**Six-axis collaborative robot arm with gripper**

**Who and why**
- Small workshops that fit rubber sealing strip by hand want an arm that works beside people without a fence.
- A specialist robot builder sells it through dealers, who install it, adapt the gripping ends to each job and repair it on site with hand tools.
- 5,000 a year. Premium product: accuracy and service come before price, but cost still counts.

**Work**
- Reach 850 mm with the tool pointing down.
- Payload 5 kg, gripper included, centred up to 100 mm from the tool face.
- Every joint at 150°/s or more. Base and wrists turn 300° each way; the elbow folds 140°.
- Repeatability ±0.05 mm.
- Gripper opens 30 mm and grips with 100 N. It comes off by hand, never by a knock.
- First job: guide a strip 10 x 5 mm and press it 3 mm deep into a 7 mm wide profile, with a controlled 40 N at 200 mm/s.
- A place beside the gripper for a light camera or guide, adjustable with hand tools.

**Safety and surroundings**
- ISO 10218-1; stop category 1 to IEC 60204-1.
- Without power the arm holds its load, sinking 40 mm at most, and can be freed by hand.
- Arm IP54, 5 to 40 °C.

**Must fit**
- Benches with four M8 bolts on a 132 mm circle. A replacement arm must return to the same place.
- Tool face ISO 9409-1-50-4-M6.
- Our control box: 48 V, 16 A, two-wire bus; separate 24 V and bus for the gripper.
- Complete mass under 26 kg, for two people to lift.

**Maker**
- Builds machines: metalworking and bench assembly. It cannot make gears of robot accuracy or wind motors.
- Assembly is by hand, so no joint may need a press once its bearings are in.

---

## What the load asks of each axis

I choose 425 mm from shoulder to elbow and 392.2 mm to wrist 1. Wrist 3 lies another 99.7 mm out, so with the tool down the arm reaches 917 mm from the shoulder axis.

The load's centre can lie √(99.7² + 199.6²) = 223 mm from wrist 1, which is 1,040 mm from the shoulder. There 5 kg makes 51 N m. My estimate of the links' own weight adds about 59.

| Axis | Holding torque, worst pose | Joint rated / peak |
|---|---|---|
| Base | none, only acceleration | 120 / 150 N m |
| Shoulder | about 110 N m | 120 / 150 N m |
| Elbow | about 48 N m | 120 / 150 N m |
| Wrist 1 | 10.9 from the load, about 12 in all | 14 / 28 N m |
| Wrist 2 | 9.8 from the load, about 10.5 in all | 14 / 28 N m |
| Wrist 3 | only what hangs off its axis | 14 / 28 N m |

At the bench, the shoulder brake's highest slip torque of 261 N m, worked out below, tips the foot about its edge. The two far bolts have a 122 mm lever and take 261 / (2 x 0.122) = 1,070 N each, which is little for M8.

## Two joint sizes, not one or six

| Choice | Taken | Rejected, and why |
|---|---|---|
| Joint sizes | three large, three small | One size: gear and motor weigh 2.0 kg instead of 0.5. Three large wrists add 37 N m at the shoulder, 147 in all against 120 |
| Gear | strain wave, 101 to 1 | Planetary: 3 arc minutes of play is 0.9 mm at 1,040 mm |
| Arm wiring | through hollow joints | Outside: loops snag on people and work |
| Links | drawn tubes with bonded ends | Cast links: each new arm length needs a new die |
| Tool force | sensor in the flange | Motor current: gear losses of about 30% hide 40 N |

An elbow of its own size would be lighter, but would need a third set of castings and boards.

## Torque through gear and motor

With 70% gear efficiency, the large motor needs 120 / (101 x 0.7) = 1.7 N m and gives 1.9. The small one needs 0.20 and gives 0.42. At 180°/s the motors turn at 3,030 rpm. Wound for 12 V per 1,000 rpm, they generate 36 V, which leaves 12 V of the supply to drive current.

One large joint at full torque and speed draws 120 x π / 0.7 / 48 = 11.2 A. All wrists at their ratings, with the tool socket, add 4.4 A. That leaves 0.4 A of the box's 16, or 19 W, for losses in windings and bridges, which must still be worked out. The box slows any path that takes more, such as two large joints at full load.

The gear's crossed roller bearing carries the next link. The wave generator slides onto two flats of the motor shaft and is held by a ring nut, so fitting the gear presses nothing through the shaft bearings.

## Holding the arm when power fails

A friction brake that holds the joint directly is heavy and needs a strong coil. Instead, a spring lifts a pin between the eight arms of a star on the motor shaft, and a small solenoid pushes it down.

If the pin meets a turning star, the star slips on its two friction facings. In the large joint, 140 N x 0.35 x 2 faces x 16.75 mm gives 1.64 N m. A chosen shim sets 1.65 N m within a tenth, or 150 to 183 N m at the joint, above the 110 it must hold. When the arm drives the gear, losses raise this to 183 / 0.7 = 261 N m: over the gear's repeated peak of 204, though under its momentary 369, so the number of catches it bears must be worked out. Small joints slip at 25 to 31 N m, which losses raise to 44: likewise over their gear's repeated peak of 36 and under its momentary 70.

The price is free travel. The star may turn almost 45° before it catches, or 0.45° at the joint. Shoulder, elbow and wrist 1 together can let the load sink up to 15 mm, and the stars slip further as they catch it. With 77 of its 110 N m left after gear losses, the shoulder slips up to 0.45° x 77 / (150 - 77) = 0.47°, or 9 mm. Elbow and wrist 1 add about 1 mm each in the same way, which makes 26 mm. Four arms would double this to about 51 mm, over the 40 allowed, but eight give the pin less time to rise at speed. At 3,030 rpm an arm passes every 60 / (3,030 x 8) s = 2.5 ms, in which 0.5 N lifts the 3.4 g of pin and plunger less than the 0.5 mm up to the star. So it must be tested that the pin catches there and isn't knocked back; if it is, spring and solenoid must be stronger. Even then 5 kg at 3.3 m/s brings 27 J, for which alone the shoulder slips 0.7 x 27 / (150 - 77) = 0.26 rad, or 270 mm; the moving links and rotor add to that. The control box needs a power reserve, so that the motors brake first.

## Wires that survive a full turn

A hollow axle runs through each motor shaft, 19 mm inside in large joints and 11.5 mm in small ones. Wires lie loose in it and twist; they are held on both sides. The axle also carries the output's angle back to the drive board, so one board reads both encoders. The power transistors' heat goes through a pad into the cast board carrier.

The gripper has its own cable outside, under two straps on the forearm, with 950 mm of free length over the wrists. As this loop can catch people and limits the wrists, its four wires must go through the hollow joints too; that needs more contacts at the foot, a second socket at the tool with a short lead to the changer, and a test of the twist.

## Couplings that open from outside

Axial screws would be hidden inside the joints. Each link therefore ends in a spigot inside a collar, held by radial screws under a rubber band. At the large brake's highest slip torque, ten M4 screws share 261 / 0.0515 m, or 507 N each even without friction.

The upper arm tube is 86 x 3 mm and the forearm 75 x 2.5 mm. At 110 N m the upper tube sees about 8 MPa where it is bored for bonding. Even tripled at the keyway, that is far below the alloy's fatigue strength of about 95 MPa, so strength does not set its size.

Two riser plates stand on the bench. The upper has two 8 mm dowels, which leave a replacement foot only 0.02 mm of play before its four screws are tightened. One of the foot's holes for them is a slot, so that both can fit that closely.

## A gripper that leaves by hand, not by a knock

A sprung bolt with an 8° wedge draws the gripper's stud home; the angle is too flat to be pushed back. The button sits 3.5 mm inside a fixed 15 mm cup and must move 2.5 mm more to free the stud. A fingertip reaches that, a flat face does not.

A 2 N m gear motor turns a pinion of 7 mm pitch radius between two racks: 2 / 0.007 / 2 = 143 N each. Each jaw moves 19 mm on a ball rail. The fingers form an eye and a chute 12 mm wide, and the right one carries the pressing roller. In front, a T of 20 mm slot profile takes cameras or guides.

## Materials and processes at 5,000 arms

| Pieces | Material | Process, and what it asks |
|---|---|---|
| Joint housings, elbow, board carriers, gripper body | aluminium A380 | die-cast; about 1° of draft, stock on machined seats |
| Foot, riser, tube ends, tool flange | aluminium 6061-T6 | turned, milled; round forms, no die |
| Arm tubes | aluminium 6061-T6 | drawn, bored, keyway broached right through |
| Output flanges | aluminium 7075-T6 | turned from both ends |
| Motor shafts | 42CrMo4 | turned, seats ground |
| Brake stars / washers | 42CrMo4 / C45 | blanked, hardened; flat |
| Jaws, pinion, latch bolt | steel C45 | cut, hardened |
| Caps | PC-ABS | moulded, parted at the slanted rim |
| Bands / cap gaskets | NBR / foam | moulded / die-cut |
| Fingers | PA12 | laser-sintered, since they change with the job |

Strain wave gears, motors, bearings, encoders, rails, force sensor and solenoids are bought.

## Assembly and service

Each joint is built alone: stator, front bearing, shaft with rotor, carrier; then gear and output from the other end; then brake, board and encoder. The arm grows from the foot outward, each harness being fed through before its coupling closes. Each band goes on as soon as its coupling is screwed; the caps follow once the arm is wired, then changer and gripper. With a cap off, the board is in reach and a finger on the solenoid's plunger frees the brake. The arm must be propped first, as the freed joint drops; whether helpers can push it off a clamped person sooner, with the stars slipping, has to be tested; if they can't, the caps need sealed release buttons.

## Check against the brief

| Target | Verdict |
|---|---|
| Reach 850 mm | met, 917 mm |
| 5 kg at 100 mm | not shown yet: wrist 1 takes 12 of 14 N m, but the shoulder's 110 of 120 rests on my estimate of the links, whose weight must be worked out from the model |
| 150°/s | 180°/s by calculation; to be tested under load |
| Base and wrists 300° | joints 360°; missed with the gripper cable when two wrists near their ends together, as it then bends too tightly, and its run from the forearm to the control box isn't laid out for the base's turns; its wires inside the joints must cure both |
| Elbow 140° | met, about 160° before the arm meets itself |
| ±0.05 mm | to be tested |
| Opening 30 mm, grip 100 N | jaws open 38 mm, met; between the strip fingers met by calculation: cap heads 3 mm high on the chute's studs would leave 29 mm, and their button heads leave 29 + 3 - 1.65 = 30.35 mm, to be measured on sintered fingers; about 120 N at the tips, to be tested |
| Hand release, safe from knocks | to be tested |
| Strip 10 x 5 mm, 40 N at 200 mm/s | strip fits; pressing to be tested |
| Accessory place | met, slot profile |
| Holds without power, sinks 40 mm at most | holds; sinking from standstill met by calculation at about 26 mm, which is 15 mm of free travel plus the slip at the catch, to be tested; missed at full speed until the box has its reserve; freed by hand only with a cap unscrewed, so a quicker way stays open |
| Safety standards, stop category 1 | to be tested with the box and firmware |
| Arm IP54, 5 to 40 °C | to be tested |
| Bench, tool face | met; the M8 bolts lie on a 132 mm circle, and the tool face is 63 h8 outside, with a 31.5 H7 recess and a 6 H7 dowel hole |
| Replacement arm in the same place | missed at full reach: 0.09 mm of play on each dowel would let it stand up to about 1.2 mm off there; the foot's close hole and slot, with 0.02 mm, cut this to 1.2 x 0.02 / 0.09 = 0.27 mm, which is still over ±0.05 mm; the places of hole and slot, held only to the general tolerance, differ from foot to foot and add to it, so its zero must be corrected |
| 48 V, 16 A | met, with the slowing above; the two-wire bus and the gripper's own 24 V and bus are drawn |
| Under 26 kg | met, 23.1 kg estimated |
| Hand assembly, no press after the bearings | met once both shaft bearings are in: later parts slide on or are screwed, and seals push in by hand; the shaft is 0.01 mm too tight for the front bearing, which must be warmed: 60 K opens even the small joints' 20 mm bore by 0.014 mm, to be tested by hand |
| Repair on site with hand tools | met for joints, boards and fingers, all screwed; a brake's shim needs the test stand, so a worn brake means a new joint |
| Cost | not costed; bought parts and castings must be priced before release |

Two more limits remain. Beyond 130 mm from the tool face the payload must fall, and the fingertips are at 171 mm, so a heavy part held there cannot use the full 5 kg. The gripper itself is not IP54, and the loop of its outside cable can snag.

The model that follows doesn't show the gripper's wires inside the joints yet. Because people stand beside the arm, I will not release it until that wiring, the box's power reserve, the stars' catch at speed and the freeing of a clamped person are settled and tested.

design.py (build123d, millimetres) builds the pieces and their assembly, and ends with product, the parts list, where each made piece names the folder of its shop programs. Its other words: bodies: what moves as one, the first standing still; joins: how the copies of a body hold; joints: a tree, each at 0 in the pose drawn; stops: copies that meet at the end of a range; couples: gears, screws, belts and cables; springs: their two ends; order: each copy with the way it comes from, and how far; show: about six seconds of the product at work; stands: false if it is held, hung or bolted down; mounted: what a wall, door or bench holds; yearly: how many are made in a year; spec: the ratings, loads, sizes and flows of such a product; drives: what moves each axis; tools: tool points with their payload; harnesses: wires and cables with their ends, holds and runs, cut to length; tolerances: datums, sizes and fits that matter, by piece. Part 1 of 4:

FILE: design.py
"""Six-axis collaborative arm, 850 mm reach and 5 kg payload, on its riser and with a parallel gripper."""
from collections import defaultdict
from functools import cache
from math import acos, cos, degrees, pi, radians, sin, tan

from build123d import *


class Sizes:
    """The named sizes of one piece or group."""

    def __init__(self, **sizes):
        vars(self).update(sizes)


# ---------------------------------------------------------------- axes and pose
SHOULDER_HEIGHT = 162.5
SHOULDER_OFFSET = 138
UPPER_ARM = 425
ELBOW_OFFSET = 131
FOREARM = 392.2
WRIST_1_OFFSET = 126.3
WRIST_2_OFFSET = 99.7
TOOL_OFFSET = 99.6
POSE = {"base": -7, "shoulder": -127, "elbow": 138, "wrist 1": -102, "wrist 2": -90, "wrist 3": -100}
TRAVEL = 360  # each way from the controller's zero
SPEED = 180
RATIO = 101  # flexspline held, circular spline driven
PAYLOAD_KG = 5  # gripper included, with its centre of mass up to 130 mm from the tool face; less beyond that
BUS_VOLTS = 48
BUS = ("+48V", "GND", "BUS_A", "BUS_B")
WRIST_RAIL = "+48V_WRISTS"
WRIST_FUSE = 8
TOOL_AMPS = 0.6
PHASES = ("U", "V", "W")
TOOL_NETS = ("AI2", "AI3", "TI1", "TI0", "+24V", "TO1", "TO0", "GND")  # the M8 socket, from pin 1
SENSOR_NETS = ("+5V", "GND", "SENSOR_IN", "SENSOR_OUT")

# ---------------------------------------------------------------- fits and allowances
LEAD = 0.5  # lead-in chamfer
EDGE = 0.3  # broken edge
PLAY = 0.04  # off the diameter of a pilot
CLOSE = 0.01  # off the diameter of the pilots that keep the wave generator on the gear's axis
PRESS = 0.04  # on the diameter of a pressed seat
BEARING_FIT = 0.01  # k5
DOWEL_FIT = 0.01  # m6
BOND = 0.1  # off the diameter of a bonded seat
STOCK = 0.4  # on die-cast faces that are machined
DRAFT = 1
SLOPE = tan(radians(DRAFT))
CLEAR = {3: 3.4, 4: 4.5, 5: 5.5, 6: 6.6, 8: 8.5}
PITCH = {2: 0.4, 3: 0.5, 4: 0.7, 5: 0.8, 6: 1, 8: 1.25}
HEAD = {3: 5.5, 4: 7, 6: 10, 8: 13}
KEY = {2: 0.9, 3: 2.5, 4: 3, 6: 5, 8: 6}
STUD = 6  # of a standoff

# ---------------------------------------------------------------- couplings
# A spigot goes into a collar; a ring of radial screws under a rubber band holds it
LARGE_COUPLING = Sizes(name="Large", r=58, band=11.5, spigot=51.5, collar=54.2, flat=54, hollow=43, count=10, m=4, screw=10, head=2.8, play=0.1)
MIDDLE_COUPLING = Sizes(name="Forearm", r=47, band=11.5, spigot=40.5, collar=43.3, flat=43, hollow=32, count=10, m=4, screw=10, head=2.8, play=0.06)
SMALL_COUPLING = Sizes(name="Small", r=38, band=8.5, spigot=32.5, collar=35, flat=34.7, hollow=25.5, count=8, m=3, screw=8, head=2, play=0.06)
BAND_WALL = 1
BAND_GRIP = 0.3  # a band's bore, under the flats of its collar
SLIDE_RING = 0.8
RUNNING_GAP = 0.2
GUIDE_PIN = Sizes(d=3, length=6, proud=2, hole=4.5, below=2.5, groove=3.1, deep=4.5)  # clocks each coupling

# ---------------------------------------------------------------- joint modules
# A module's z runs along its axis toward the cap, its x along the neck; they cross at the origin.
WALL = 2.8
FLOOR = 3.5
RIB = 6
LIP = 1.5  # shoulder behind a ball bearing
CARRIER = Sizes(plate=3, pilot=2, post=7, sink=5, thread=8, screw=10)
CAM = Sizes(hub=2.5, lead=0.2, flat=0.25, room=0.12, ear=2.5, slots=4, slot=3, slot_deep=1)  # the wave generator's hub and its ring nut
STAR = Sizes(t=2, arms=8, rim=3, arm=5, nose=2, bevel=1.8, taper=22, root=4, facing=0.5, washer=1, flat=0.6, spring_wave=0.5, shim=0.5, friction=0.35)
BRAKE_PIN = Sizes(d=6, body=7.7, stem=2, length=13, pocket=3.6, pocket_depth=5.2, stroke=2.5, lift=0.3)
BRAKE_BUSH = Sizes(d=10, length=8, boss=14, web=13, seat=9.99, fit="H6")  # the seat grips the n6 jig bush in a hot carrier too
BRAKE_SPRING = Sizes(outer=3.2, wire=0.2, coils=8, free=12, fitted=BRAKE_PIN.lift + BRAKE_PIN.pocket_depth)  # 0.3 N with the pin up, 0.5 N with it down
SOLENOID = Sizes(d=11, length=14, rod=2, armature=6, end=2, pins=7.6, pin=0.8, hole=1, volts=12, watts=2)
BOARD = Sizes(above=13.5, t=1.6, hole=3.2, pad=0.5, pad_free=0.7, standoff=8)
# The optical reader works 1 to 2.5 off its disc, and stands 1.7 off. The angle sensors want 40 to 100 mT, and get 45 to 87 (large) and 52 to 77 (small) in a turn.
ENCODER = Sizes(t=3, seat=1.25, over=1.5, beside=1, slide=1, disc=0.8, disc_hub=3.5, disc_screw=2, lip=0.6, under=3.3, lines_mm=8.35, flat=0.15, m=2, screw=3)
STEADY = Sizes(t=2, arm=6, pad=7, wall=2, high=6.5, mouth=1.5, rib=2.5, peg=4)
PRELOAD_SPRING = 1.2
GASKET = Sizes(t=2, fitted=1.35, wide=3.2)  # closed-cell EPDM
SEAL = Sizes(rim=0.15, lip=0.3)  # how far it presses into its bore and onto its land
CAP = Sizes(wall=2, bead=1.6, bead_high=2, play=0.25, taper=2.5, dome=1.5, recess=6.6, screw=8, rib=1.2, rib_high=0.5)
SLOTS, POLES, AIR_GAP = 18, 20, 0.6


def joint_size(**given):
    """One size of joint module: the given sizes, and the levels along its axis that follow from them"""
    j = Sizes(**given)
    c = j.coupling
    j.r = c.r
    j.seat = -j.rim - RUNNING_GAP - SLIDE_RING  # where the output flange meets the next collar
    j.reach = c.band - j.seat  # from the origin to the next link's shoulder
    j.seal_z = j.seat + j.lip + LEAD
    j.land_top = j.seal_z + j.seal + LEAD
    j.ring_z = j.land_top + LEAD + c.m  # the main bearing's outer ring, behind the heads of its screws
    j.spline_top = j.ring_z - LEAD
    j.spline_z = j.spline_top - j.spline
    j.web_z = j.spline_z - j.web
    j.brim_z = j.ring_z + j.ring
    j.shelf_z = j.brim_z + j.brim
    j.shelf_top = j.shelf_z + j.shelf
    j.front_z = j.shelf_z + LIP
    j.coil_top = j.deck - CARRIER.pilot - LEAD
    j.stack_z = j.coil_top - j.coil - j.stack
    j.rotor_z = j.stack_z - 2
    j.rotor_top = j.stack_z + j.stack + 2
    j.rear_z = j.deck
    j.rear_top = j.rear_z + j.bearing_w + PRELOAD_SPRING
    j.washer_z = j.star_z - STAR.facing - STAR.washer
    j.spring_z = j.star_z + STAR.t + STAR.facing + STAR.washer
    j.shim_z = j.spring_z + j.clutch.t + STAR.spring_wave
    j.clip_z = j.shim_z + STAR.shim
    j.bush_z = j.star_z - LEAD - BRAKE_BUSH.length
    j.board_z = j.star_z + BOARD.above
    j.board_top = j.board_z + BOARD.t
    j.disc_z = j.board_z - ENCODER.under
    j.shaft_top = j.disc_z - ENCODER.lip
    j.magnet_z = j.board_top + ENCODER.over
    j.shaft_z = j.spline_z - j.inner_seal.w
    j.recess_z = j.shaft_z - LEAD
    j.flange_z = LEAD - j.reach
    j.axle_z = j.flange_z + LIP
    j.steady_z = j.board_top + BOARD.standoff
    j.axle_top = j.steady_z + j.steady.bearing_w
    j.boss_z = j.steady_z + STEADY.t + j.standoff
    j.end_r = j.shaft_r - 1  # both ends of the motor shaft
    j.nut_z = j.spline_z + LEAD
    j.nut_top = j.nut_z + j.nut.high
    j.relief_r, j.relief_top = j.end_r - 0.7 * j.nut.pitch, j.nut_top + 2 * j.nut.pitch
    j.cam_top = j.spline_top + j.ball
    j.coil_r = (j.stator_r - j.stator_rim + j.gap_r + 1.3) / 2
    return j


# Rated torque stays within what the gear bears on average; through 70% of gear efficiency it takes 12.1 and 1.4 A, and peak torque 15.2 and 2.8 A.
# At full speed (3030 rpm) a motor's back-EMF is 36 V between lines at its crest, which leaves 12 V of the bus for winding, cable and bridge.
# The shim under each brake's circlip is chosen on the test stand, from 0.2 to 1 in steps of 0.1, so that the star slips at 1.65 and 0.28 N m within a tenth.
# That is 150 to 183 and 25 to 31 N m at the joint: over the rated torque, and under the gear's repeatable peak.
# Over all tolerances of bearings, housing, carrier and shaft the preload springs give 125 to 190 and 41 to 79 N, more than the wave generators' thrust at peak torque (120 and 40 N).
LARGE = joint_size(
    name="Large", coupling=LARGE_COUPLING, rim=62, blend=3.5, mouth=51, slant=10, hem=(49.3, 12), crown=72, round=7, cap_ribs=(),
    lip=2.5, seal=5, web=5, shelf=6.5, deck=14, star_z=26, inner_seal=Sizes(bore=13, r=17, w=4), hub_r=20,
    gear=25, gear_r=55, ring=20, brim=3.5, race_r=44, roller=4.5, rollers=36, spline=10, spline_r=42.5, mesh_r=31.8, ball=6,
    gear_circle=51, output_circle=38.5, gear_screws=12, output_screws=16, gear_screw=30, output_screw=20,
    stator_r=42.5, stack=18, coil=5.5, gap_r=31.5, stator_rim=2.2, rotor_r=17, sleeve=3.5,
    shaft_r=15, shaft_bore=11.5, bearing_r=21, bearing_w=7, abut=1.5, axle_r=11, axle_bore=9.5, steady=Sizes(shaft_r=12.5, bearing_r=16, bearing_w=4, abut=1), horn=23.5,
    clip=1.5, clip_groove=13.3, clip_wide=3.2, shim_r=20, facing_r=19, pin_circle=31, pin_angle=160, disc_r=24, lines=1024, magnet_r=20, ring_screw=230,
    clutch=Sizes(t=0.5, wide=4.8, waves=3, squeeze=0.95, newtons=140), preload=Sizes(t=0.7, wide=3, waves=3, squeeze=1.3, newtons=183), nut=Sizes(r=16.5, high=4.5, pitch=1),
    rib_circle=50, ribs=(90, 180, 270), carrier_r=54, post_circle=50, posts=(45, 135, 225, 315), standoff=14, pillar="Long standoff",
    sink_circle=39, sink_from=235, sink_arc=70, way=(33, 16), board_r=53.9, notch=(43, 14),
    plugs={"J1": (37, 14.5, 90), "J2": (5, 42, 0), "J3": (27.5, -9.5, -90), "J5": (-16, 40, 0)}, rated=120, peak=150,
    plug="VH6", pairs=2, power_wire="AWG18 PTFE flex", bus_wire="AWG22 flex", bundle=4.8, bus_amps=16, motor_plug="MR30", motor_wire=18, motor_amps=12.1, motor_lead=46,
    horn_lead=27, peg_lead=34, lead_pitch=2.5, lead_way=((43, -8, 26), (51, -9, 38)))
SMALL = joint_size(
    name="Small", coupling=SMALL_COUPLING, rim=44.5, blend=5, mouth=29.7, slant=17, hem=(27.9, 20), crown=57.5, round=6, cap_ribs=(180,),
    lip=2, seal=4, web=5, shelf=6, deck=9, star_z=19, inner_seal=Sizes(bore=8.5, r=11.5, w=3), hub_r=13,
    gear=14, gear_r=35, ring=12, brim=2.5, race_r=26.8, roller=3, rollers=30, spline=6, spline_r=25, mesh_r=17.8, ball=3.5,
    gear_circle=32, output_circle=22, gear_screws=8, output_screws=8, gear_screw=20, output_screw=16,
    stator_r=25, stack=14, coil=4, gap_r=17.5, stator_rim=1.6, rotor_r=12, sleeve=3,
    shaft_r=10, shaft_bore=7.5, bearing_r=13.5, bearing_w=4, abut=1, axle_r=7, axle_bore=5.75, steady=Sizes(shaft_r=8.5, bearing_r=11.5, bearing_w=4, abut=0.8), horn=18.5,
    clip=1.2, clip_groove=8.5, clip_wide=2.4, shim_r=12.5, facing_r=12.5, pin_circle=20.5, pin_angle=150, disc_r=17, lines=640, magnet_r=13.5, ring_screw=185,
    clutch=Sizes(t=0.25, wide=3.3, waves=3, squeeze=0.8, newtons=37), preload=Sizes(t=0.45, wide=1.8, waves=3, squeeze=0.9, newtons=75), nut=Sizes(r=11, high=3, pitch=0.75),
    rib_circle=30.5, ribs=(90, 135, 225, 270), carrier_r=33.8, post_circle=29, posts=(60, 180, 300), standoff=BOARD.standoff, pillar="Short standoff",
    sink_circle=23.5, sink_from=208, sink_arc=64, way=(18.5, 11), board_r=33, notch=(25, 9),
    plugs={"J1": (19.5, 10.5, 90), "J2": (0, 26, 0), "J3": (19.5, -9, 90)}, rated=14, peak=28,
    plug="PUD8", pairs=3, power_wire="AWG24 PTFE flex", bus_wire="AWG26 flex", bundle=3.6, bus_amps=WRIST_FUSE, motor_plug="XH3", motor_wire=22, motor_amps=2.8, motor_lead=58,
    horn_lead=13, peg_lead=22, lead_pitch=2, lead_way=((25, -4.5, 16), (28, -6, 31), (28, -7, 42), (24, -9, 49)))
LARGE_NECK = SHOULDER_OFFSET - LARGE.reach
SMALL_NECK = WRIST_2_OFFSET - SMALL.reach
LONG_NECK = WRIST_1_OFFSET - SMALL.reach

# ---------------------------------------------------------------- foot and links
FOOT = Sizes(r=75.5, rim=24, top=SHOULDER_HEIGHT - LARGE.reach, bore=50, hollow=57, circle=66, pocket=12, pocket_circle=71, notch=16, notch_high=22, screw=40)
RISER = Sizes(lower=12, upper=24, bore=45, pilot=50, step=2, sunk=8.5, counterbore=14, screw=25, first=0.75)  # its screws stand clear of the grommet
FOOT_DOWEL = Sizes(d=8, length=16, angles=(22.5, 202.5), hole=8.015, fit="H6")  # the foot's hole and slot leave the m6 dowels 0.018 of play at most
GROMMET = Sizes(at=59, long=12, cable=8, bore=7.1, high=12, proud=2.2)
EARTH = Sizes(angle=112.5, circle=62, pocket=14, deep=8, lug=0.8, thread=9, screw=8)
ELBOW = Sizes(face=ELBOW_OFFSET - LARGE.reach, back=54, back_r=52, round=32, wall=4, blend=4)
UPPER_TUBE = Sizes(r=43, wall=3, land=3.5, flare=27, round=8, key_angle=0)
FORE_TUBE = Sizes(r=37.5, wall=2.5, land=3, flare=18, round=6, ring=7, key_angle=90)
LAP = Sizes(long=20, bored=0.3, wall=5, key=1, keyway=3.05)  # of a tube over its bonded end
TIE_MOUNT = Sizes(side=10, base=1.5, high=4, bridge=4, slot=(3, 1.5))
STRAP = Sizes(wide=25, t=1.5, at=(142, 317), lap_from=-140, lap=100, cable_angle=-5)

# ---------------------------------------------------------------- tool flange; z counts from the tool face
# ISO 9409-1-50-4-M6
FACE = Sizes(r=31.5, high=6.5, recess=15.75, recess_depth=6, circle=25, m=6, thread=8, sink=8.5, dowel=6, dowel_depth=6, dowel_length=10)
TOOL = Sizes(r=37.5, back=12, gap=0.7, hub=15, hub_top=19, hub_circle=10, hub_screws=(18, 90, 162, 234, 306), hub_screw=12, skirt=33.5, web_z=24, web=4, web_bore=15, shoulder=TOOL_OFFSET - SMALL.reach)
SENSOR = Sizes(r=24, z=13, circle=20, screws=6, thread=7, screw=10, lead=(0, -10), gasket=1, hub_dowel=(11, 54), rim_dowel=(20, 0))
KEY_DOWEL = Sizes(d=4, length=10, proud=3.5, play=0.03)  # clocks the force sensor and the gripper
TOOL_BOARD = Sizes(r=31.5, circle=27.5, posts=(60, 180, 300), standoff=6, notch=(24, 6), plugs={"J1": (0, 24.5, 0), "J2": (14, 0, 90), "J3": (-3, -20, 0)}, pegs=(7.8, 4.85, 1.65), hole=7, tie=6, slot=(2, 4), bridge=5)
TOOL_SOCKET = Sizes(z=35.5, m=8, pitch=0.5, proud=8, inside=27, leads=28.5)

# ---------------------------------------------------------------- gripper; z counts from the tool face
CHANGER = Sizes(r=35.5, high=22, spigot=32, spigot_high=7, pilot_high=4, bore=12.5, recess=9, grip=6, counterbore=11, screw=12, key=(0, 26), pull=30)
# The stud's cone pushes the bolt aside. Its spring then wedges it under the stud's head, too flat to be pushed back, and draws the gripper up
# The wedge clamps 0.14 either side of the stud's height. A shim, chosen on a gauge, sets each gripper's stud within 0.05; plate and bolt add 0.03 each.
LATCH = Sizes(d=16, z=-12, tail=-10, pocket=9.3, seat=-7, shoulder=27.5, button=42.5, button_d=11, floor=-17, ledge=-7, ledge_to=9, slope=8, hole=13, travel=3, spare=1, stop=19, play=0.06)
GUARD = Sizes(d=18, seat=34.5, spigot=5, floor=38, end=46, cup=15, press=0.03)  # the button frees the stud 6 below its rim: a fingertip gets there, a face, an edge or a square corner doesn't
LATCH_SPRING = Sizes(outer=9, wire=0.9, coils=4, free=15.5, fitted=LATCH.seat - LATCH.floor)  # 17 N, and 26 N with the button pressed
PULL_STUD = Sizes(head=12, neck=5, land=1.5, tip=3, cone=7, collar=3, flats=10, boss=-24, shim=0.5, m=6, thread=7.5, relief=4.4, relief_long=2)
PULL_STUD.seat = PULL_STUD.boss + PULL_STUD.shim
CONTACTS = Sizes(x=-22.5, long=18, wide=6, high=4, pins=4, pitch=2.54, pin=1, window=12, room=(-24, 10), room_z=-7, socket_z=-13.5, socket_back=6)
GRIPPER = Sizes(neck=34.5, flare_from=-62, flare_to=-80, flare_r=56, flare=25, blend=3, wide=88, deep=73, corner=9, bottom=-102, wall=2.5, post=(35, 28.5), post_d=6.5, boss=7.5)
GUIDE = Sizes(high=13.3, floor=3, corner=5, plate=5, land=1, screws_at=37, rib=9, counterbore=6.5, screw=25, seam=4.5, ledge=0.6)
# Miniature profile rail, size 9, with a long carriage
RAIL = Sizes(y=20.5, length=75, wide=9, high=6.5, waist=7.4, pitch=20, holes=4, hole=3.5, head=6, sink=3.5, screw=8)
CARRIAGE = Sizes(x=-2, high=10, gap=2, wide=20, length=39.9, block=29.9, holes=(16, 15), thread=3)
PINION = Sizes(module=1, teeth=14, bore=6, key=2, key_to=4, wide=7.5, backlash=0.1)
JAW = Sizes(start=-25, end=20.5, back=31.5, plate=6, sunk=2.5, rebate=24, post=(-5, 1), post_from=10.5, post_to=17.5, post_end=-134, gaps=range(-7, 3), stroke=19, screws=(-120, -130), screw=16)
FINGER = Sizes(gap=0.2, wide=14, top=-116, knee=-138, tip=-171, back=20, nose=(-47, -37.5), eye=(6, -112, -132), leg=11.5, heel=14, toe=6, channel=-25, play=0.3, wall=2.5, sunk={1: 2.5, -1: 1})
# Four studs with nuts stand in a row on the right finger. Inside, each carries a sleeve, and the strip runs down over these to the roller
TRACK = Sizes(count=4, pitch=10, first=(-37, -134), slant=25, sleeve=6, bore=3.2, under=4, over=10, screw=25)
WASHER = Sizes(d=7, bore=3.2, t=0.5)  # ISO 7089, M3
NUT_HIGH = 2.4  # ISO 4032, M3
ROLLER = Sizes(r=12, wide=5.6, z=-167, bore=4, axle=6, head=7, thread=6, room=20)
INSERT = Sizes(d=4, length=5.7)
GEAR_MOTOR = Sizes(r=16, length=58, pilot=8, circle=13, thread=6, sink=6.7, screw=10)
# Aluminium slot profile 20 x 20, slot 6, core for M5
PROFILE = Sizes(side=20, slot=6, lip=2, room=12, core=8, web=1.5, bore=4.2, corner=1.5, round=0.4, m=5, thread=11)
BRACKET = Sizes(back=41, z=-1.5, cross=60, upright=66, screws=13, screw=18, tie_screw=12)  # the T in front of the gripper
END_BLOCK = Sizes(long=11, wall=2, boss=8.5, tongue=2, play=0.3, screw=20)
COLLAR = Sizes(r=39, t=6, draft=3, pad=24, pad_high=16, pad_back=36.2, key=1.5, key_play=0.2, ear=20, screw_r=42.5, nose=4.5, slit=1.5)
COLLAR.middle = FACE.high - COLLAR.t / 2
ANGLED_PLUG = Sizes(high=15, long=16, cable=5)
# The gripper cable arches over wrist 2. The slack for the wrists' full turns lies in a bow behind it, on wrist 1
WRIST_LOOP = Sizes(length=950, arch=((-45, -100, -14), (-15, -180, 10), (35, -200, 75), (55, -140, 130), (60, -60, 145)),
                   bow=((60, 20, 143), (50, 100, 138), (50, 180, 135), (100, 205, 138), (110, 150, 141), (135, 105, 148)))
BASE_PLUG = Sizes(r=12, length=112, grooves=(14, 42, 56, 70, 98), at=(126, -130), turn=2)


# ================================================================ shared sketches and frames
def polar(r, angle, z=0):
    return (r * cos(radians(angle)), r * sin(radians(angle)), z)


def spread(count, first=0.5):
    """Evenly spaced angles; the first lies that share of a step from x."""
    return [(k + first) * 360 / count for k in range(count)]


def outline(*corners, plane=Plane.XZ):
    """Half section of a round body through corners (r, z); a third number chamfers the corner, or rounds it if negative."""
    with BuildSketch(plane) as section:
        Polygon(*[corner[:2] for corner in corners], align=None)
        for r, z, size in (corner for corner in corners if len(corner) == 3):
            vertex = section.vertices().sort_by_distance((r, z, 0))[0]
            if size > 0:
                chamfer(vertex, size)
            else:
                fillet(vertex, -size)
    return section.sketch


def ring_outline(inner, outer, z0, z1, edge=0):
    broken = (edge,) if edge else ()
    return outline(*[(r, z, *(broken if r else ())) for r, z in ((inner, z0), (outer, z0), (outer, z1), (inner, z1))])


def radial(r, angle, z):
    """A frame on a round wall, its z pointing outward."""
    return Plane(polar(r, angle, z), x_dir=polar(1, angle + 90), z_dir=polar(1, angle)).location


def neck_frame(neck):
    """The coupling at the end of a neck: origin in its shoulder, z outward, guide groove toward the cap."""
    return Plane((neck, 0, 0), x_dir=(0, 0, 1), z_dir=(1, 0, 0)).location


def coupling_screws(c):
    return [radial(c.flat, angle, c.band / 2) for angle in spread(c.count)]


def guide_pin_place(c):
    return radial(c.spigot + GUIDE_PIN.proud - GUIDE_PIN.length, 0, c.band - GUIDE_PIN.below)


def slanted(z, slant):
    return Plane((0, 0, z), x_dir=(cos(radians(slant)), 0, sin(radians(slant))), z_dir=(-sin(radians(slant)), 0, cos(radians(slant))))


def slanted_section(z, slant, r):
    with BuildSketch(slanted(z, slant)) as section:
        Ellipse(r / cos(radians(slant)), r)
    return section.sketch


def mouth_plane(j):
    """The slanted rim between housing and cap."""
    return slanted(j.mouth, j.slant)


def mouth_section(j, r, lift):
    return slanted_section(j.mouth + lift, j.slant, r)


UP = (Align.CENTER, Align.CENTER, Align.MIN)
DOWN = (Align.CENTER, Align.CENTER, Align.MAX)
CUT = Mode.SUBTRACT


# ================================================================ couplings
@cache
def collar_cuts(c):
    """What is machined off a collar: its bore, its outside with a flat for each screw, the holes and the guide groove."""
    with BuildPart() as cuts:
        with BuildSketch():
            Circle(c.r + 2)
            RegularPolygon(c.flat, c.count, major_radius=False, mode=CUT)
        extrude(amount=c.band + 2)
        revolve(outline((0, 0), (c.spigot, 0), (c.spigot, c.band, EDGE), (c.collar, c.band), (c.collar, 0), (c.r + 1, 0), (c.r + 1, c.band + 2), (0, c.band + 2)), Axis.Z)
        with Locations(*coupling_screws(c)):
            Cylinder(CLEAR[c.m] / 2, 2 * c.m)
        with Locations((c.spigot, 0, c.band - GUIDE_PIN.deep)):
            Box(2 * c.m, GUIDE_PIN.groove, GUIDE_PIN.deep + 1, align=UP)
    return cuts.part


@cache
def spigot_holes(c):
    """The tapped holes of a spigot, and the reamed one for its guide pin."""
    with BuildPart() as holes:
        with Locations(*coupling_screws(c)):
            Cylinder(c.m / 2, c.flat - c.hollow + 1, align=DOWN)
        with Locations(radial(c.spigot, 0, c.band - GUIDE_PIN.below)):
            Cylinder(GUIDE_PIN.d / 2, GUIDE_PIN.hole, align=DOWN)
    return holes.part


def spigot_corners(c, z=0):
    """From a spigot's mouth round to its seat, for a collar whose shoulder lies at z."""
    r = c.spigot - c.play / 2
    return [(c.hollow, z + LEAD, LEAD), (r, z + LEAD, LEAD), (r, z + c.band)]


def cast_collar_corners(c, z=0):
    """From the shoulder of a collar as cast in to the axis."""
    top = z + c.band + STOCK
    return [(c.r, z + STOCK), (c.collar + STOCK + 2 * SLOPE * c.band, z + STOCK), (c.collar + STOCK, top), (0, top)]


def neck_outline(c, neck):
    """A neck narrows toward its barrel as its core does, so that its wall stays even."""
    return neck_frame(neck) * outline((0, -neck), (c.r - SLOPE * neck, -neck), *cast_collar_corners(c))


def neck_core_outline(c, neck):
    top = c.band + STOCK
    return neck_frame(neck) * outline((0, -neck), (c.spigot - EDGE - SLOPE * (neck + top), -neck), (c.spigot - EDGE, top), (0, top))


def band(c):
    with BuildPart() as ring:
        revolve(ring_outline(c.flat - BAND_GRIP, c.r, 0, c.band), Axis.Z)
        revolve(ring_outline(c.flat - BAND_GRIP, c.r - BAND_WALL, BAND_WALL, c.band - BAND_WALL), Axis.Z, mode=CUT)  # room for the screw heads
    return ring.part


def slide_ring(j):
    with BuildPart() as ring:
        revolve(ring_outline(j.gear_r - EDGE, j.r, 0, SLIDE_RING), Axis.Z)
    return ring.part


# ================================================================ joint housings
@cache
def housing_skin(j, neck):
    with BuildPart() as skin:
        with Locations(Location((0, 0, -j.rim - STOCK), (0, 0, 180))):
            Cylinder(j.r, j.rim + j.crown, align=UP)
        revolve(neck_outline(j.coupling, neck), Axis.X)
        fillet(skin.edges().filter_by(GeomType.BSPLINE), j.blend)
        split(bisect_by=mouth_plane(j), keep=Keep.BOTTOM)
    return skin.part


@cache
def gear_room(j):
    """Cored from the output end"""
    z0, z1, z2 = -j.rim - STOCK, j.shelf_z - STOCK, j.front_z + STOCK
    r, hole = j.gear_r - EDGE, j.bearing_r - j.abut - STOCK
    with BuildPart() as room:
        revolve(outline((0, z0), (r, z0), (r - SLOPE * (z1 - z0), z1, -1), (hole, z1), (hole - 0.2, z2), (0, z2)), Axis.Z)
    return room.part


@cache
def motor_room(j):
    """Cored from the cap's end: the bearing hub, the stator's sleeve, and the wire way round it with ribs for the carrier"""
    floor, deck, hub_top = j.shelf_z + FLOOR, j.deck + STOCK, j.front_z + j.bearing_w
    wall = j.r - WALL + 0.6 * SLOPE * (j.crown - j.mouth)
    sleeve, bore, ledge = j.stator_r + j.sleeve, j.stator_r - EDGE, j.stator_r - j.stator_rim + LEAD
    with BuildPart() as room:
        revolve(outline(
            (0, j.front_z + STOCK), (j.bearing_r - STOCK - 0.2, j.front_z + STOCK), (j.bearing_r - STOCK, hub_top),
            (j.bearing_r + WALL, hub_top), (j.bearing_r + WALL + EDGE, floor, -0.8), (ledge - 0.2, floor, -0.8), (ledge, j.stack_z + STOCK),
            (bore - SLOPE * (j.deck - j.stack_z), j.stack_z + STOCK), (bore, deck), (sleeve, deck), (sleeve + SLOPE * (deck - j.shelf_top), j.shelf_top, -0.8),
            (wall - 0.6 * SLOPE * (j.crown - j.shelf_top), j.shelf_top, -0.8), (wall, j.crown), (0, j.crown), plane=Plane.XZ.rotated((0, 0, 160))), Axis.Z)
        with BuildSketch(Plane.XY.offset(j.shelf_z)):
            with Locations(*[Rot(0, 0, angle) * Pos(sleeve - 1.5, 0) for angle in j.ribs]):
                Rectangle(j.r - sleeve + 2, RIB + 2 * SLOPE * (deck - j.shelf_z), align=(Align.MIN, Align.CENTER))
        extrude(amount=deck - j.shelf_z, taper=DRAFT, mode=CUT)
    return room.part


@cache
def neck_room(j, neck):
    """Cored through the neck; it stops at the gear's drum and opens into the wire way"""
    inside = j.r - 2 * WALL
    with BuildPart() as room:
        revolve(neck_core_outline(j.coupling, neck), Axis.X)
        revolve(outline((0, -j.rim), (j.r, -j.rim), (j.r, j.shelf_top - 2 * EDGE), (inside, j.shelf_top + EDGE), (inside, j.crown), (0, j.crown), plane=Plane.XZ.rotated((0, 0, 180))), Axis.Z, mode=CUT)
    return room.part


def housing(j, neck):
    with BuildPart() as body:
        add(housing_skin(j, neck))
        for room in (gear_room(j), motor_room(j), neck_room(j, neck)):
            add(room, mode=CUT)
        bore, hole = j.stator_r + BOND / 4, j.bearing_r - j.abut
        revolve(outline(
            (0, -j.rim - 1), (j.r + 1, -j.rim - 1), (j.r + 1, -j.rim), (j.gear_r, -j.rim, LEAD), (j.gear_r, j.shelf_z), (hole, j.shelf_z), (hole, j.front_z),
            (j.bearing_r, j.front_z), (j.bearing_r, j.stack_z), (bore, j.stack_z), (bore, j.deck, EDGE),
            (j.carrier_r + LEAD, j.deck), (j.carrier_r + LEAD, j.deck + 1), (0, j.deck + 1)), Axis.Z, mode=CUT)  # seats of gear, bearing, stator and carrier
        with Locations(neck_frame(neck)):
            add(collar_cuts(j.coupling), mode=CUT)
        with Locations(*[polar(j.gear_circle, angle, j.shelf_z) for angle in spread(j.gear_screws)]):
            Cylinder(j.coupling.m / 2, j.shelf + 1, align=UP, mode=CUT)
        with Locations(*[polar(j.rib_circle, angle, j.deck) for angle in j.ribs]):
            Cylinder(3 / 2, CARRIER.thread, align=DOWN, mode=CUT)
    return body.part


# ================================================================ caps
def cap_lift(j):
    return GASKET.fitted / cos(radians(j.slant))


def cap_dome(j, wall, lift):
    """The skirt from the slanted rim up, and the rounded, slightly domed crown."""
    r, edge = j.r - CAP.taper - wall, j.round - wall
    level = j.crown - CAP.dome - j.round
    with BuildPart() as dome:
        with BuildSketch(Plane.XY.offset(level), mode=Mode.PRIVATE) as top:
            Circle(r)
        loft([mouth_section(j, j.r - wall, lift), top.sketch], ruled=True)
        with BuildSketch(Plane.XZ):
            with BuildLine():
                RadiusArc((r, level), (r - edge, level + edge), -1.1 * edge)
                TangentArc((0, j.crown - wall), (r - edge, level + edge), tangent=(1, 0))
                Polyline((0, j.crown - wall), (0, level), (r, level))
            make_face()
        revolve(axis=Axis.Z)
    return dome.part


@cache
def cap_outside(j):
    lift, high = cap_lift(j), j.crown - j.boss_z
    with BuildPart() as outside:
        loft([slanted_section(*j.hem, j.r + CAP.bead), mouth_section(j, j.r + CAP.bead - 0.2, lift + CAP.bead_high)], ruled=True)
        add(cap_dome(j, 0, lift + LEAD))
        for angle in j.cap_ribs:  # from the bead up the skirt to a screw
            foot, level, r = j.mouth + j.r * cos(radians(angle)) * tan(radians(j.slant)) + lift + 1, j.crown - CAP.dome - j.round, j.r - CAP.taper
            rib = outline((j.r - 1, foot), (j.r + CAP.rib_high, foot), (r + CAP.rib_high, level), (r - 1, level + 2), plane=Plane.XZ.rotated((0, 0, angle)))
            extrude(rib, CAP.rib / 2, both=True)
        with Locations(*[polar(j.post_circle, angle, j.boss_z + CAP.wall) for angle in j.posts]):
            Cone(CAP.recess / 2, CAP.recess / 2 + 3 * SLOPE * high, high, align=UP, mode=CUT)
            Cylinder(CLEAR[3] / 2, CAP.wall, align=DOWN, mode=CUT)
    return outside.part


@cache
def cap_room(j):
    boss, high = CAP.recess / 2 + 1.4, j.crown - j.boss_z
    with BuildPart() as room:
        add(cap_dome(j, CAP.wall, cap_lift(j) - 1))
        with BuildSketch(Plane.XY.offset(j.boss_z)):  # screw bosses, joined to the skirt
            with Locations(*[Rot(0, 0, angle) * Pos(j.post_circle + boss, 0) for angle in j.posts]):
                SlotCenterToCenter(2 * boss, 2 * boss)
        extrude(amount=high, taper=-2 * DRAFT, mode=CUT)
        loft([slanted_section(*j.hem, j.r + CAP.play), mouth_section(j, j.r + CAP.play - 0.1, cap_lift(j))], ruled=True)  # the bead laps the housing's rim, and hands knocks on to it
    return room.part


def cap(j):
    with BuildPart() as lid:
        add(cap_outside(j))
        add(cap_room(j), mode=CUT)
    return lid.part


def gasket(j):
    stretch = 1 / cos(radians(j.slant))
    with BuildPart() as ring:
        with BuildSketch():
            Ellipse(j.r * stretch, j.r)
            Ellipse((j.r - GASKET.wide) * stretch, j.r - GASKET.wide, mode=CUT)
        extrude(amount=GASKET.t)
    return ring.part


# ================================================================ made parts inside a joint
def grease_place(j):
    """Reached with the module lifted off its coupling."""
    return polar(j.hub_r + HEAD[3] / 2 + LEAD, 180, j.web_z)


def axle_seat(j):
    return j.axle_r - 0.25


def output_blank(j):
    """As turned: its hub takes the inner seal and, on a square shoulder, the axle."""
    c, lip, land, seal = j.coupling, j.gear_r - LEAD, j.gear_r - j.seal, j.inner_seal.r
    with BuildPart() as blank:
        revolve(outline(
            *spigot_corners(c, -j.reach)[1:], (lip, j.seat), (lip, j.seat + j.lip, EDGE), (land, j.seat + j.lip), (land, j.land_top, LEAD),
            (j.spline_r + PLAY / 2, j.land_top, LEAD), (j.spline_r + PLAY / 2, j.spline_z), (seal, j.spline_z, EDGE), (seal, j.recess_z),
            (axle_seat(j), j.recess_z, EDGE), (axle_seat(j), j.axle_z), (j.axle_bore, j.axle_z), (j.axle_bore, j.flange_z, -1.2)), Axis.Z)
    return blank.part


def output_flange(j):
    c = j.coupling
    with BuildPart() as flange:
        add(output_blank(j))
        revolve(ring_outline(j.hub_r, c.hollow, j.flange_z, j.web_z), Axis.Z, mode=CUT)
        with Locations((0, 0, -j.reach)):
            add(spigot_holes(c), mode=CUT)
        with Locations(*[polar(j.output_circle, angle, j.web_z) for angle in spread(j.output_screws)]):
            Cylinder(CLEAR[c.m] / 2, j.web, align=UP, mode=CUT)
        with Locations(grease_place(j)):
            Cylinder(3 / 2, j.web, align=UP, mode=CUT)
    return flange.part


def axle(j):
    """Carries the wires through the joint, and the output's angle back to the board."""
    seat, ring, top = axle_seat(j) + PRESS / 2, axle_seat(j) - PLAY / 2, j.axle_top
    with BuildPart() as tube:
        revolve(outline(
            (j.axle_bore, j.axle_z, 0.2), (seat, j.axle_z, 0.4), (seat, j.recess_z + LEAD), (j.axle_r, j.recess_z + 1),
            (j.axle_r, j.magnet_z - ENCODER.slide - LEAD), (ring, j.magnet_z - ENCODER.slide), (ring, top, EDGE), (j.axle_bore, top, -0.6)), Axis.Z)
        with Locations((axle_seat(j) - ENCODER.flat, 0, j.magnet_z + ENCODER.t)):  # for the set screw
            Box(1, j.axle_r, j.steady_z - j.magnet_z - ENCODER.t, align=(Align.MIN, Align.CENTER, Align.MIN), mode=CUT)
    return tube.part


def shaft_blank(j, stock=0):
    """As turned, with that stock on the seats that are ground."""
    land, cam, journal = j.inner_seal.bore + stock, j.end_r - CLOSE / 2 + stock, j.shaft_r + BEARING_FIT / 2 + stock
    rotor, end, abut, front_top = j.rotor_r - PLAY / 2, j.end_r - PLAY / 2, j.shaft_r + j.abut, j.front_z + j.bearing_w
    collar = max(j.rotor_z - 2, front_top + LEAD)
    with BuildPart() as blank:
        revolve(outline(
            (j.shaft_bore, j.shaft_z, EDGE), (land, j.shaft_z, LEAD), (land, j.spline_z), (j.end_r, j.spline_z + j.end_r - j.inner_seal.bore),
            (j.end_r, j.nut_top), (cam, j.relief_top), (cam, j.cam_top), (journal, j.cam_top, EDGE),
            (journal, front_top), (abut, front_top), (abut, collar), (j.rotor_r + 1.5, collar), (j.rotor_r + 1.5, j.rotor_z), (rotor, j.rotor_z), (rotor, j.rotor_top),
            (abut, j.rotor_top + 2), (abut, j.rear_z), (journal, j.rear_z), (journal, j.washer_z, EDGE), (end, j.washer_z), (end, j.shaft_top, EDGE), (j.shaft_bore, j.shaft_top, EDGE)), Axis.Z)
        revolve(ring_outline(j.clip_groove, j.shaft_r, j.clip_z - 0.1, j.clip_z + j.clip), Axis.Z, mode=CUT)  # DIN 471
    return blank.part


def cam_flat(j):
    return j.end_r + CAM.flat


def motor_shaft(j):
    with BuildPart() as shaft:
        add(shaft_blank(j))
        revolve(ring_outline(j.relief_r, j.shaft_r, j.nut_top, j.relief_top), Axis.Z, mode=CUT)  # behind the ring nut's thread
        with Locations((0, 0, j.cam_top)):
            with PolarLocations(cam_flat(j), 2):  # drive the wave generator
                Box(2, j.shaft_r, CAM.ear + LEAD, align=(Align.MIN, Align.CENTER, Align.MIN), mode=CUT)
        with Locations((0, 0, j.washer_z)):
            with PolarLocations(j.end_r - STAR.flat, 2):  # drive the brake washers and the encoder disc
                Box(2 * STAR.flat, j.end_r, j.shaft_top - j.washer_z, align=(Align.MIN, Align.CENTER, Align.MIN), mode=CUT)
    return shaft.part


def nut_blank(j, bore):
    with BuildPart() as blank:
        revolve(outline((bore, 0), (j.nut.r, 0), (j.nut.r, j.nut.high, EDGE), (bore, j.nut.high)), Axis.Z)
    return blank.part


def cam_nut(j):
    """Holds the wave generator against the shaft's shoulder; with it off, the gear slides off the shaft."""
    with BuildPart() as nut:
        add(nut_blank(j, j.end_r))
        with PolarLocations(j.nut.r, CAM.slots):  # for a crown socket
            Box(j.nut.r, CAM.slot, CAM.slot_deep, align=UP, mode=CUT)
    return nut.part


def carrier_hub_top(j):
    return min(j.rear_top + 2.5, j.washer_z - LEAD)


def carrier_bore(j):
    """The bearing's seat as cast."""
    under, hole, top = j.deck - STOCK, j.bearing_r - j.abut - STOCK, carrier_hub_top(j)
    with BuildPart() as bore:
        revolve(outline((0, under), (j.bearing_r - EDGE, under), (j.bearing_r - 0.7, j.rear_top - STOCK), (hole, j.rear_top - STOCK), (hole - 0.2, top), (0, top)), Axis.Z)
    return bore.part


@cache
def carrier_casting(j):
    """End shield, brake guide and heat sink in one: the board lies on its posts."""
    under, plate, top = j.deck - STOCK, j.deck + CARRIER.plate, j.board_z + STOCK
    pilot, hub, hub_top = j.deck - CARRIER.pilot, j.bearing_r + WALL, carrier_hub_top(j)
    with BuildPart() as casting:
        revolve(outline(
            (0, under), (j.stator_r - 2.3, under), (j.stator_r - 2, pilot), (j.stator_r + EDGE, pilot), (j.stator_r + LEAD, under), (j.carrier_r, under),
            (j.carrier_r - 0.2, plate), (hub + EDGE, plate), (hub, hub_top), (0, hub_top)), Axis.Z)
        with BuildSketch(Plane.XY.offset(plate)):
            with Locations(*[polar(j.post_circle, angle) for angle in j.posts]):
                Circle(min(CARRIER.post / 2 + EDGE, j.carrier_r - j.post_circle - EDGE))
        extrude(amount=top - plate, taper=DRAFT)
        foot = CARRIER.sink / 2 + SLOPE * (top - plate)
        revolve(outline((j.sink_circle - foot, plate), (j.sink_circle + foot, plate), (j.sink_circle + CARRIER.sink / 2, top - BOARD.pad), (j.sink_circle - CARRIER.sink / 2, top - BOARD.pad),
                        plane=Plane.XZ.rotated((0, 0, j.sink_from))), Axis.Z, j.sink_arc)
        with Locations(*[polar(j.sink_circle, j.sink_from + turn, plate) for turn in (0, j.sink_arc)]):
            Cone(foot + 0.2, CARRIER.sink / 2 + 0.2, top - BOARD.pad - plate, align=UP)
        with Locations(polar(j.pin_circle, j.pin_angle, plate)):
            Cone(BRAKE_BUSH.boss / 2, BRAKE_BUSH.boss / 2 - 0.2, j.star_z - 0.6 - plate, align=UP)
        with BuildSketch(Plane.XY.offset(plate).rotated((0, 0, j.pin_angle))):  # a web takes the star's blow from the brake's boss into the hub
            flank = degrees(acos((hub - BRAKE_BUSH.web / 2) / j.pin_circle))
            x, y, _ = polar(BRAKE_BUSH.web / 2, flank)
            Polygon((0, 0), polar(hub, -flank), (j.pin_circle + x, -y), (j.pin_circle + x, y), polar(hub, flank), align=None)
        extrude(amount=hub_top - plate, taper=DRAFT)
        with Locations(polar(j.pin_circle, j.pin_angle, j.bush_z + STOCK)):
            Cone(BRAKE_BUSH.d / 2 - 1, BRAKE_BUSH.d / 2 - LEAD, BRAKE_BUSH.length, align=UP, mode=CUT)
        add(carrier_bore(j), mode=CUT)
        with BuildSketch(Plane.XY.offset(under)) as way:  # for the motor leads and the neck's harness
            with Locations((j.way[0] + j.r / 2, 0)):
                RectangleRounded(j.r, 2 * j.way[1], 3)
        extrude(way.sketch, CARRIER.plate + 1, taper=-2 * DRAFT, mode=CUT)
        extrude(way.sketch, -CARRIER.pilot, mode=CUT)
    return casting.part


def carrier(j):
    pilot, hole, tip = j.stator_r + BOND / 4 - CLOSE / 2, j.bearing_r - j.abut, j.deck - CARRIER.pilot
    with BuildPart() as body:
        add(carrier_casting(j))
        revolve(outline((pilot - EDGE, tip), (j.r, tip), (j.r, j.deck), (pilot, j.deck), (pilot, tip + EDGE)), Axis.Z, mode=CUT)
        seat, under = j.bearing_r + CLOSE / 2, j.deck - STOCK
        revolve(outline((0, under), (seat + LEAD, under), (seat, under + LEAD), (seat, j.rear_top), (hole, j.rear_top), (hole, j.star_z), (0, j.star_z)), Axis.Z, mode=CUT)
        with Locations((0, 0, j.board_z)):
            Cylinder(j.r, 1, align=UP, mode=CUT)
        revolve(Rot(0, 0, j.sink_from - 10) * ring_outline(j.sink_circle - CARRIER.sink, j.sink_circle + CARRIER.sink, j.board_z - BOARD.pad, j.board_z), Axis.Z, j.sink_arc + 20, mode=CUT)
        with Locations(*[polar(j.post_circle, angle, j.board_z) for angle in j.posts]):
            Cylinder(3 / 2, CARRIER.thread, align=DOWN, mode=CUT)
        with Locations(*[polar(j.rib_circle, angle, j.deck) for angle in j.ribs]):
            Cylinder(CLEAR[3] / 2, CARRIER.plate, align=UP, mode=CUT)
        with Locations(polar(j.pin_circle, j.pin_angle, j.bush_z)):
            Cylinder(BRAKE_BUSH.seat / 2, BRAKE_BUSH.length, align=UP, mode=CUT)
    return body.part


def brake_star(j):
    """Its arms taper from a wide root and meet the pin on a flat bevel, so that they bear the blow if the supply fails at speed."""
    s, tip, rim = STAR, j.pin_circle - BRAKE_PIN.stem / 2 - LEAD, j.end_r + STAR.rim
    half = [(j.end_r, s.arm / 2 + (tip - s.bevel - j.end_r) * tan(radians(s.taper))), (tip - s.bevel, s.arm / 2), (tip, s.nose / 2)]
    with BuildPart() as star:
        with BuildSketch() as flat:
            Circle(rim)
            with PolarLocations(0, s.arms):
                Polygon(*[(r, -y) for r, y in half], *half[::-1], align=None)
            corners = flat.vertices().sort_by_distance((0, 0, 0))
            fillet(corners[s.arms:], 1)
            fillet(flat.vertices().sort_by_distance((0, 0, 0))[:s.arms], s.root)  # neighbouring arms meet just outside the facings
            Circle(j.end_r + 0.1, mode=CUT)
        extrude(amount=s.t)
    return star.part


def brake_washer(j):
    """Turns with the shaft on its two flats; a facing of the star slips on it."""
    with BuildPart() as washer:
        with BuildSketch(mode=Mode.PRIVATE) as bore:
            Circle(j.end_r + 0.05)
            Rectangle(2 * (j.end_r - STAR.flat + 0.05), 2 * j.facing_r, mode=Mode.INTERSECT)
        with BuildSketch():
            Circle(j.facing_r)
            add(bore.sketch, mode=CUT)
        extrude(amount=STAR.washer)
    return washer.part


def make_brake_pin():
    """The star's arms pass its stem, and strike its body when the spring has lifted it."""
    p, r = BRAKE_PIN, (BRAKE_PIN.d - BOND) / 2
    with BuildPart() as pin:
        revolve(outline((0, p.pocket_depth), (p.pocket / 2, p.pocket_depth), (p.pocket / 2, 0), (r, 0, EDGE), (r, p.body, EDGE), (p.stem / 2, p.body, -0.6), (p.stem / 2, p.length, EDGE), (0, p.length)), Axis.Z)
    return pin.part


def coil_spring(s):
    with BuildPart() as spring:
        revolve(ring_outline(s.outer / 2 - s.wire, s.outer / 2, 0, s.fitted), Axis.Z)
    return spring.part


def solenoid_place(j):
    return Rot(0, 0, j.pin_angle) * Pos(j.pin_circle, 0)


def ring_screw_place(j):
    return radial(axle_seat(j) - ENCODER.flat + ENCODER.screw, 0, (j.magnet_z + ENCODER.t + j.steady_z) / 2)


def encoder_hub(j):
    """Carries the output's magnet ring and the steady's bearing. It is slid down onto a feeler gauge on the board, and a set screw holds it on the axle's flat."""
    bore, collar, collar_z = axle_seat(j), axle_seat(j) + ENCODER.screw, j.magnet_z + ENCODER.t
    seat, journal = bore + ENCODER.seat - PLAY / 2, j.steady.shaft_r + BEARING_FIT / 2
    with BuildPart() as hub:
        revolve(outline((bore, j.magnet_z), (seat, j.magnet_z, EDGE), (seat, collar_z), (collar, collar_z), (collar, j.steady_z, EDGE),
                        (journal, j.steady_z), (journal, j.axle_top, EDGE), (bore, j.axle_top, EDGE)), Axis.Z)
        with Locations(ring_screw_place(j)):
            Cylinder(ENCODER.m / 2, 2 * ENCODER.screw, mode=CUT)
    return hub.part


def steady_room(j):
    """The bearing's seat as cast, and the lower half of the mouth."""
    b, roof = j.steady, j.steady.bearing_w + LEAD
    with BuildPart() as room:
        revolve(outline((0, 0), (b.bearing_r - EDGE, 0), (b.bearing_r - STOCK, roof), (j.axle_bore, roof), (j.axle_bore, STEADY.high - STEADY.mouth), (0, STEADY.high - STEADY.mouth)), Axis.Z)
    return room.part


def steady_peg(j):
    return j.notch[0] + LEAD - STEADY.peg / 2


@cache
def steady_casting(j):
    """Holds the axle's free end, and centres itself on it before the standoffs are tightened.
    The wires leave the axle over its rounded mouth and are tied to its horn; those from the neck are tied to its peg."""
    s, hub, lean = STEADY, j.steady.bearing_r + STEADY.wall, SLOPE * STEADY.high
    ends = ((steady_peg(j), 0), (j.horn, 90))
    with BuildPart() as casting:
        with BuildSketch():
            with Locations(*[Rot(0, 0, angle) for angle in j.posts]):
                Rectangle(j.post_circle, s.arm, align=(Align.MIN, Align.CENTER))
            with Locations(*[polar(j.post_circle, angle) for angle in j.posts]):
                Circle(s.pad / 2)
                Circle(CLEAR[3] / 2, mode=CUT)
        extrude(amount=s.t)
        revolve(outline((0, 0), (hub + lean, 0), (hub, s.high, -1), (0, s.high)), Axis.Z)
        for reach, angle in ends:
            rib = outline((-s.rib / 2 - lean, 0), (s.rib / 2 + lean, 0), (s.rib / 2, s.high - 1, -1), (-s.rib / 2, s.high - 1, -1), plane=Plane.YZ.rotated((0, 0, angle)))
            extrude(rib, reach)
            with Locations(polar(reach, angle)):
                Cone(s.peg / 2, s.peg / 2 - lean, s.high - 1, align=UP)
        with Locations(polar(*ends[0])):
            Cone(s.peg / 2 - 0.2, s.peg / 2, BOARD.standoff - LEAD, align=DOWN)
        add(steady_room(j), mode=CUT)
        revolve(outline((0, 0), (j.axle_bore, 0), (j.axle_bore, s.high, -s.mouth), (hub, s.high), (hub, s.high + 1), (0, s.high + 1)), Axis.Z, mode=CUT)
    return casting.part


def axle_steady(j):
    b = j.steady
    with BuildPart() as steady:
        add(steady_casting(j))
        revolve(outline((0, 0), (b.bearing_r + EDGE, 0), (b.bearing_r + CLOSE / 2, EDGE), (b.bearing_r + CLOSE / 2, b.bearing_w + LEAD), (0, b.bearing_w + LEAD)), Axis.Z, mode=CUT)
    return steady.part


def drive_board(j):
    with BuildPart() as board:
        with BuildSketch():
            Circle(j.board_r)
            Circle(j.axle_r + 1, mode=CUT)
            with Locations((j.notch[0] + j.r / 2, 0)):
                RectangleRounded(j.r, 2 * j.notch[1], 2, mode=CUT)
            with Locations(*[polar(j.post_circle, angle) for angle in j.posts]):
                Circle(BOARD.hole / 2, mode=CUT)
            with Locations(solenoid_place(j)):
                Circle(SOLENOID.rod / 2 + LEAD, mode=CUT)
                with GridLocations(0, SOLENOID.pins, 1, 2):
                    Circle(SOLENOID.hole / 2, mode=CUT)
        extrude(amount=BOARD.t)
    return board.part


# ================================================================ bought parts of a joint
def race_corners(j, side):
    """The V groove of a crossed roller bearing, upward, on the outer (1) or inner (-1) ring."""
    z, half, r = j.ring_z + j.ring / 2, j.roller * 0.75, j.race_r + side * EDGE
    return [(r, z - half + EDGE), (j.race_r + side * half, z), (r, z + half - EDGE)]


def main_outer_ring(j):
    bore, r = j.race_r + EDGE, j.gear_r - CLOSE / 2
    with BuildPart() as ring:
        revolve(outline((r, j.ring_z, EDGE), (bore, j.ring_z), *race_corners(j, 1), (bore, j.brim_z), (r, j.brim_z)), Axis.Z)
        with Locations(*[polar(j.gear_circle, angle, j.ring_z) for angle in spread(j.gear_screws)]):
            Cylinder(CLEAR[j.coupling.m] / 2, j.ring, align=UP, mode=CUT)
    return ring.part

def main_inner_ring(j):
    bore, r, top = j.mesh_r + 1, j.race_r - EDGE, j.brim_z - LEAD
    with BuildPart() as ring:
        revolve(outline((bore, j.spline_top), (r, j.spline_top), *race_corners(j, -1), (r, top), (bore, top)), Axis.Z)
        with Locations(*[polar(j.output_circle, angle, j.spline_top) for angle in spread(j.output_screws)]):
            Cylinder(j.coupling.m / 2, CARRIER.thread, align=UP, mode=CUT)
    return ring.part


def main_rollers(j):
    with BuildPart() as rollers:
        with Locations(*[Rot(0, 0, angle) * Pos(j.race_r, 0, j.ring_z + j.ring / 2) * Rot(0, 45 + 90 * k, 0) for k, angle in enumerate(spread(j.rollers))]):
            Cylinder(j.roller / 2, j.roller - 0.2)
        revolve(ring_outline(j.race_r - 0.2, j.race_r + 0.2, j.ring_z + j.ring / 2 - 1, j.ring_z + j.ring / 2 + 1), Axis.Z)  # cage
    return rollers.part


def flexspline(j):
    """Hat-shaped; drawn round and without its 200 teeth"""
    r, bore, web = j.gear_r - CLOSE / 2, j.mesh_r - 0.7, j.brim_z + LEAD
    with BuildPart() as hat:
        revolve(outline(
            (bore, j.spline_z + LEAD), (j.mesh_r - 0.1, j.spline_z + LEAD), (j.mesh_r - 0.1, j.spline_top), (bore + 0.4, j.spline_top + 1), (bore + 0.4, web),
            (j.race_r + 1, web), (j.race_r + 1, j.brim_z), (r, j.brim_z), (r, j.shelf_z, LEAD), (j.race_r + 1, j.shelf_z), (j.race_r + 1, web + 0.4), (bore, web + 0.4)), Axis.Z)
        with Locations(*[polar(j.gear_circle, angle, j.brim_z) for angle in spread(j.gear_screws)]):
            Cylinder(CLEAR[j.coupling.m] / 2, j.brim, align=UP, mode=CUT)
    return hat.part


def circular_spline(j):
    with BuildPart() as ring:
        revolve(ring_outline(j.mesh_r, j.spline_r, j.spline_z, j.spline_top, LEAD), Axis.Z)
        with Locations(*[polar(j.output_circle, angle, j.spline_z) for angle in spread(j.output_screws)]):
            Cylinder(CLEAR[j.coupling.m] / 2, j.spline, align=UP, mode=CUT)
    return ring.part


def wave_generator(j):
    """The cam with its thin ball bearing. It slides onto the shaft, and the two ears of its hub lie on the shaft's flats."""
    race, z0, z1 = j.mesh_r - 0.8, j.spline_z + 1, j.spline_top
    track = race - 0.7 - j.ball / 2
    cam, hub, recess, ears = track - j.ball / 2 + EDGE, j.end_r + CAM.hub, j.nut.r + RUNNING_GAP, j.cam_top + CAM.ear
    with BuildPart() as generator:
        revolve(outline((recess, z0), (cam, z0), (cam, z1), (hub, z1), (hub, ears), (j.end_r + CAM.lead, ears), (j.end_r + CAM.lead, j.cam_top), (j.end_r, j.cam_top - CAM.lead),
                        (j.end_r, j.nut_top), (recess, j.nut_top)), Axis.Z)
        with Locations((0, 0, j.cam_top)):
            Box(2 * cam_flat(j) + CAM.room, 3 * hub, CAM.ear, align=UP, mode=CUT)
        revolve(ring_outline(race - 1, race, z0, z1), Axis.Z)
        with Locations(*[Rot(0, 0, angle) * Pos(track, 0, (z0 + z1) / 2) * Rot(0, 0, 90) for angle in spread(17)]):
            Sphere(j.ball / 2)
    return generator.part


def stator(j):
    with BuildPart() as stack:
        with BuildSketch(Plane.XY.offset(j.stack_z)):
            Circle(j.stator_r)
            Circle(j.gap_r, mode=CUT)
            with PolarLocations(j.gap_r, SLOTS):
                Rectangle(2.4, 1.2, mode=CUT)
        extrude(amount=j.stack)
    return stack.part


def windings(j):
    inner, outer = j.gap_r + 1.3, j.stator_r - j.stator_rim
    with BuildPart() as coils:
        for z in (j.stack_z - j.coil, j.stack_z + j.stack):
            revolve(ring_outline(inner, outer, z, z + j.coil, 1), Axis.Z)
        with Locations((0, 0, j.stack_z - j.coil), (0, 0, j.coil_top)):
            with PolarLocations(j.coil_r, SLOTS):
                Box(outer - inner + 2, 0.8, j.coil, mode=CUT)
    return coils.part


def rotor(j):
    r = j.gap_r - AIR_GAP
    with BuildPart() as magnets:
        revolve(ring_outline(j.rotor_r, r, j.rotor_z, j.rotor_top, LEAD), Axis.Z)
        with Locations((0, 0, j.rotor_z)):
            with PolarLocations(r, POLES):
                Box(4, 0.5, j.rotor_top - j.rotor_z, align=UP, mode=CUT)
    return magnets.part


def ball_track(j, r):
    """Balls, cage and seals are drawn as part of the outer ring"""
    return [(r, j.bearing_w / 2 - 1), (r - 0.6, j.bearing_w / 2), (r, j.bearing_w / 2 + 1)]


def bearing_inner(j):
    r = j.shaft_r + j.abut + 0.1
    with BuildPart() as ring:
        revolve(outline((j.shaft_r, 0, 0.4), (r, 0), *ball_track(j, r), (r, j.bearing_w), (j.shaft_r, j.bearing_w, 0.4)), Axis.Z)
    return ring.part


def bearing_outer(j):
    bore, face, w = j.shaft_r + j.abut + 0.12, j.bearing_r - j.abut - 0.1, j.bearing_w
    with BuildPart() as ring:
        revolve(outline((bore, EDGE), (face, EDGE), (face, 0), (j.bearing_r, 0, EDGE), (j.bearing_r, w, EDGE), (face, w), (face, w - EDGE), (bore, w - EDGE), *ball_track(j, bore)[::-1]), Axis.Z)
    return ring.part


def wave_spring(inner, outer, fitted, size):
    """Drawn a few tenths higher than it sits."""
    wave = (fitted + EDGE - size.t) / 2
    with BuildPart() as spring:
        rims = [Edge.make_spline([polar(r, angle, wave + wave * cos(radians(size.waves * angle))) for angle in spread(12 * size.waves, 0)], periodic=True) for r in (inner, outer)]
        extrude(Face.make_surface_from_curves(*rims), amount=size.t, dir=(0, 0, 1))
    return spring.part


def preload_spring(j):
    return wave_spring(j.bearing_r - 0.2 - j.preload.wide, j.bearing_r - 0.2, PRELOAD_SPRING, j.preload)


def friction_spring(j):
    return wave_spring(j.end_r + 0.2, j.end_r + 0.2 + j.clutch.wide, j.clutch.t + STAR.spring_wave, j.clutch)


def brake_facing(j):
    with BuildPart() as ring:
        revolve(ring_outline(j.end_r + LEAD, j.facing_r, 0, STAR.facing), Axis.Z)
    return ring.part


def make_brake_bush():
    r = BRAKE_BUSH.d / 2 + DOWEL_FIT  # n6
    with BuildPart() as bush:
        revolve(outline((BRAKE_PIN.d / 2, 0), (r, 0, LEAD), (r, BRAKE_BUSH.length), (BRAKE_PIN.d / 2, BRAKE_BUSH.length, EDGE)), Axis.Z)
    return bush.part


def brake_shim(j):
    with BuildPart() as ring:
        revolve(ring_outline(j.end_r + PLAY, j.shim_r, 0, STAR.shim), Axis.Z)
    return ring.part


def circlip(j):
    with BuildPart() as ring:
        with BuildSketch():
            with Locations((0.2 * j.clip_wide, 0)):
                Circle(j.clip_groove + 0.8 * j.clip_wide)
            with Locations((-j.clip_groove - 2, 0)):
                with GridLocations(0, 7, 1, 2):
                    RectangleRounded(5, 4, 1)
                    Circle(1, mode=CUT)
            Circle(j.clip_groove, mode=CUT)
            Rectangle(2 * j.clip_groove, 3.4, align=(Align.MAX, Align.CENTER), mode=CUT)
        extrude(amount=j.clip)
    return ring.part


def lip_seal(bore, outer, w):
    r, lip, t = outer + SEAL.rim, bore - SEAL.lip, min((outer - bore) * 0.3, 1.2)
    with BuildPart() as seal:
        revolve(outline((bore + LEAD, 0), (r, 0), (r, w, EDGE), (r - t, w), (r - t, t), (bore + t + EDGE, t), (bore + t, w - LEAD), (lip, w - LEAD), (lip, w - 1.5)), Axis.Z)
    return seal.part


def outer_seal(j):
    return lip_seal(j.gear_r - j.seal, j.gear_r, j.seal)


def inner_seal(j):
    """Keeps the gear's grease out of the gap between shaft and axle."""
    return lip_seal(j.inner_seal.bore, j.inner_seal.r, j.inner_seal.w)


def disc_screw_place(j):
    return radial(j.end_r - STAR.flat + ENCODER.screw, 0, -ENCODER.disc_screw)
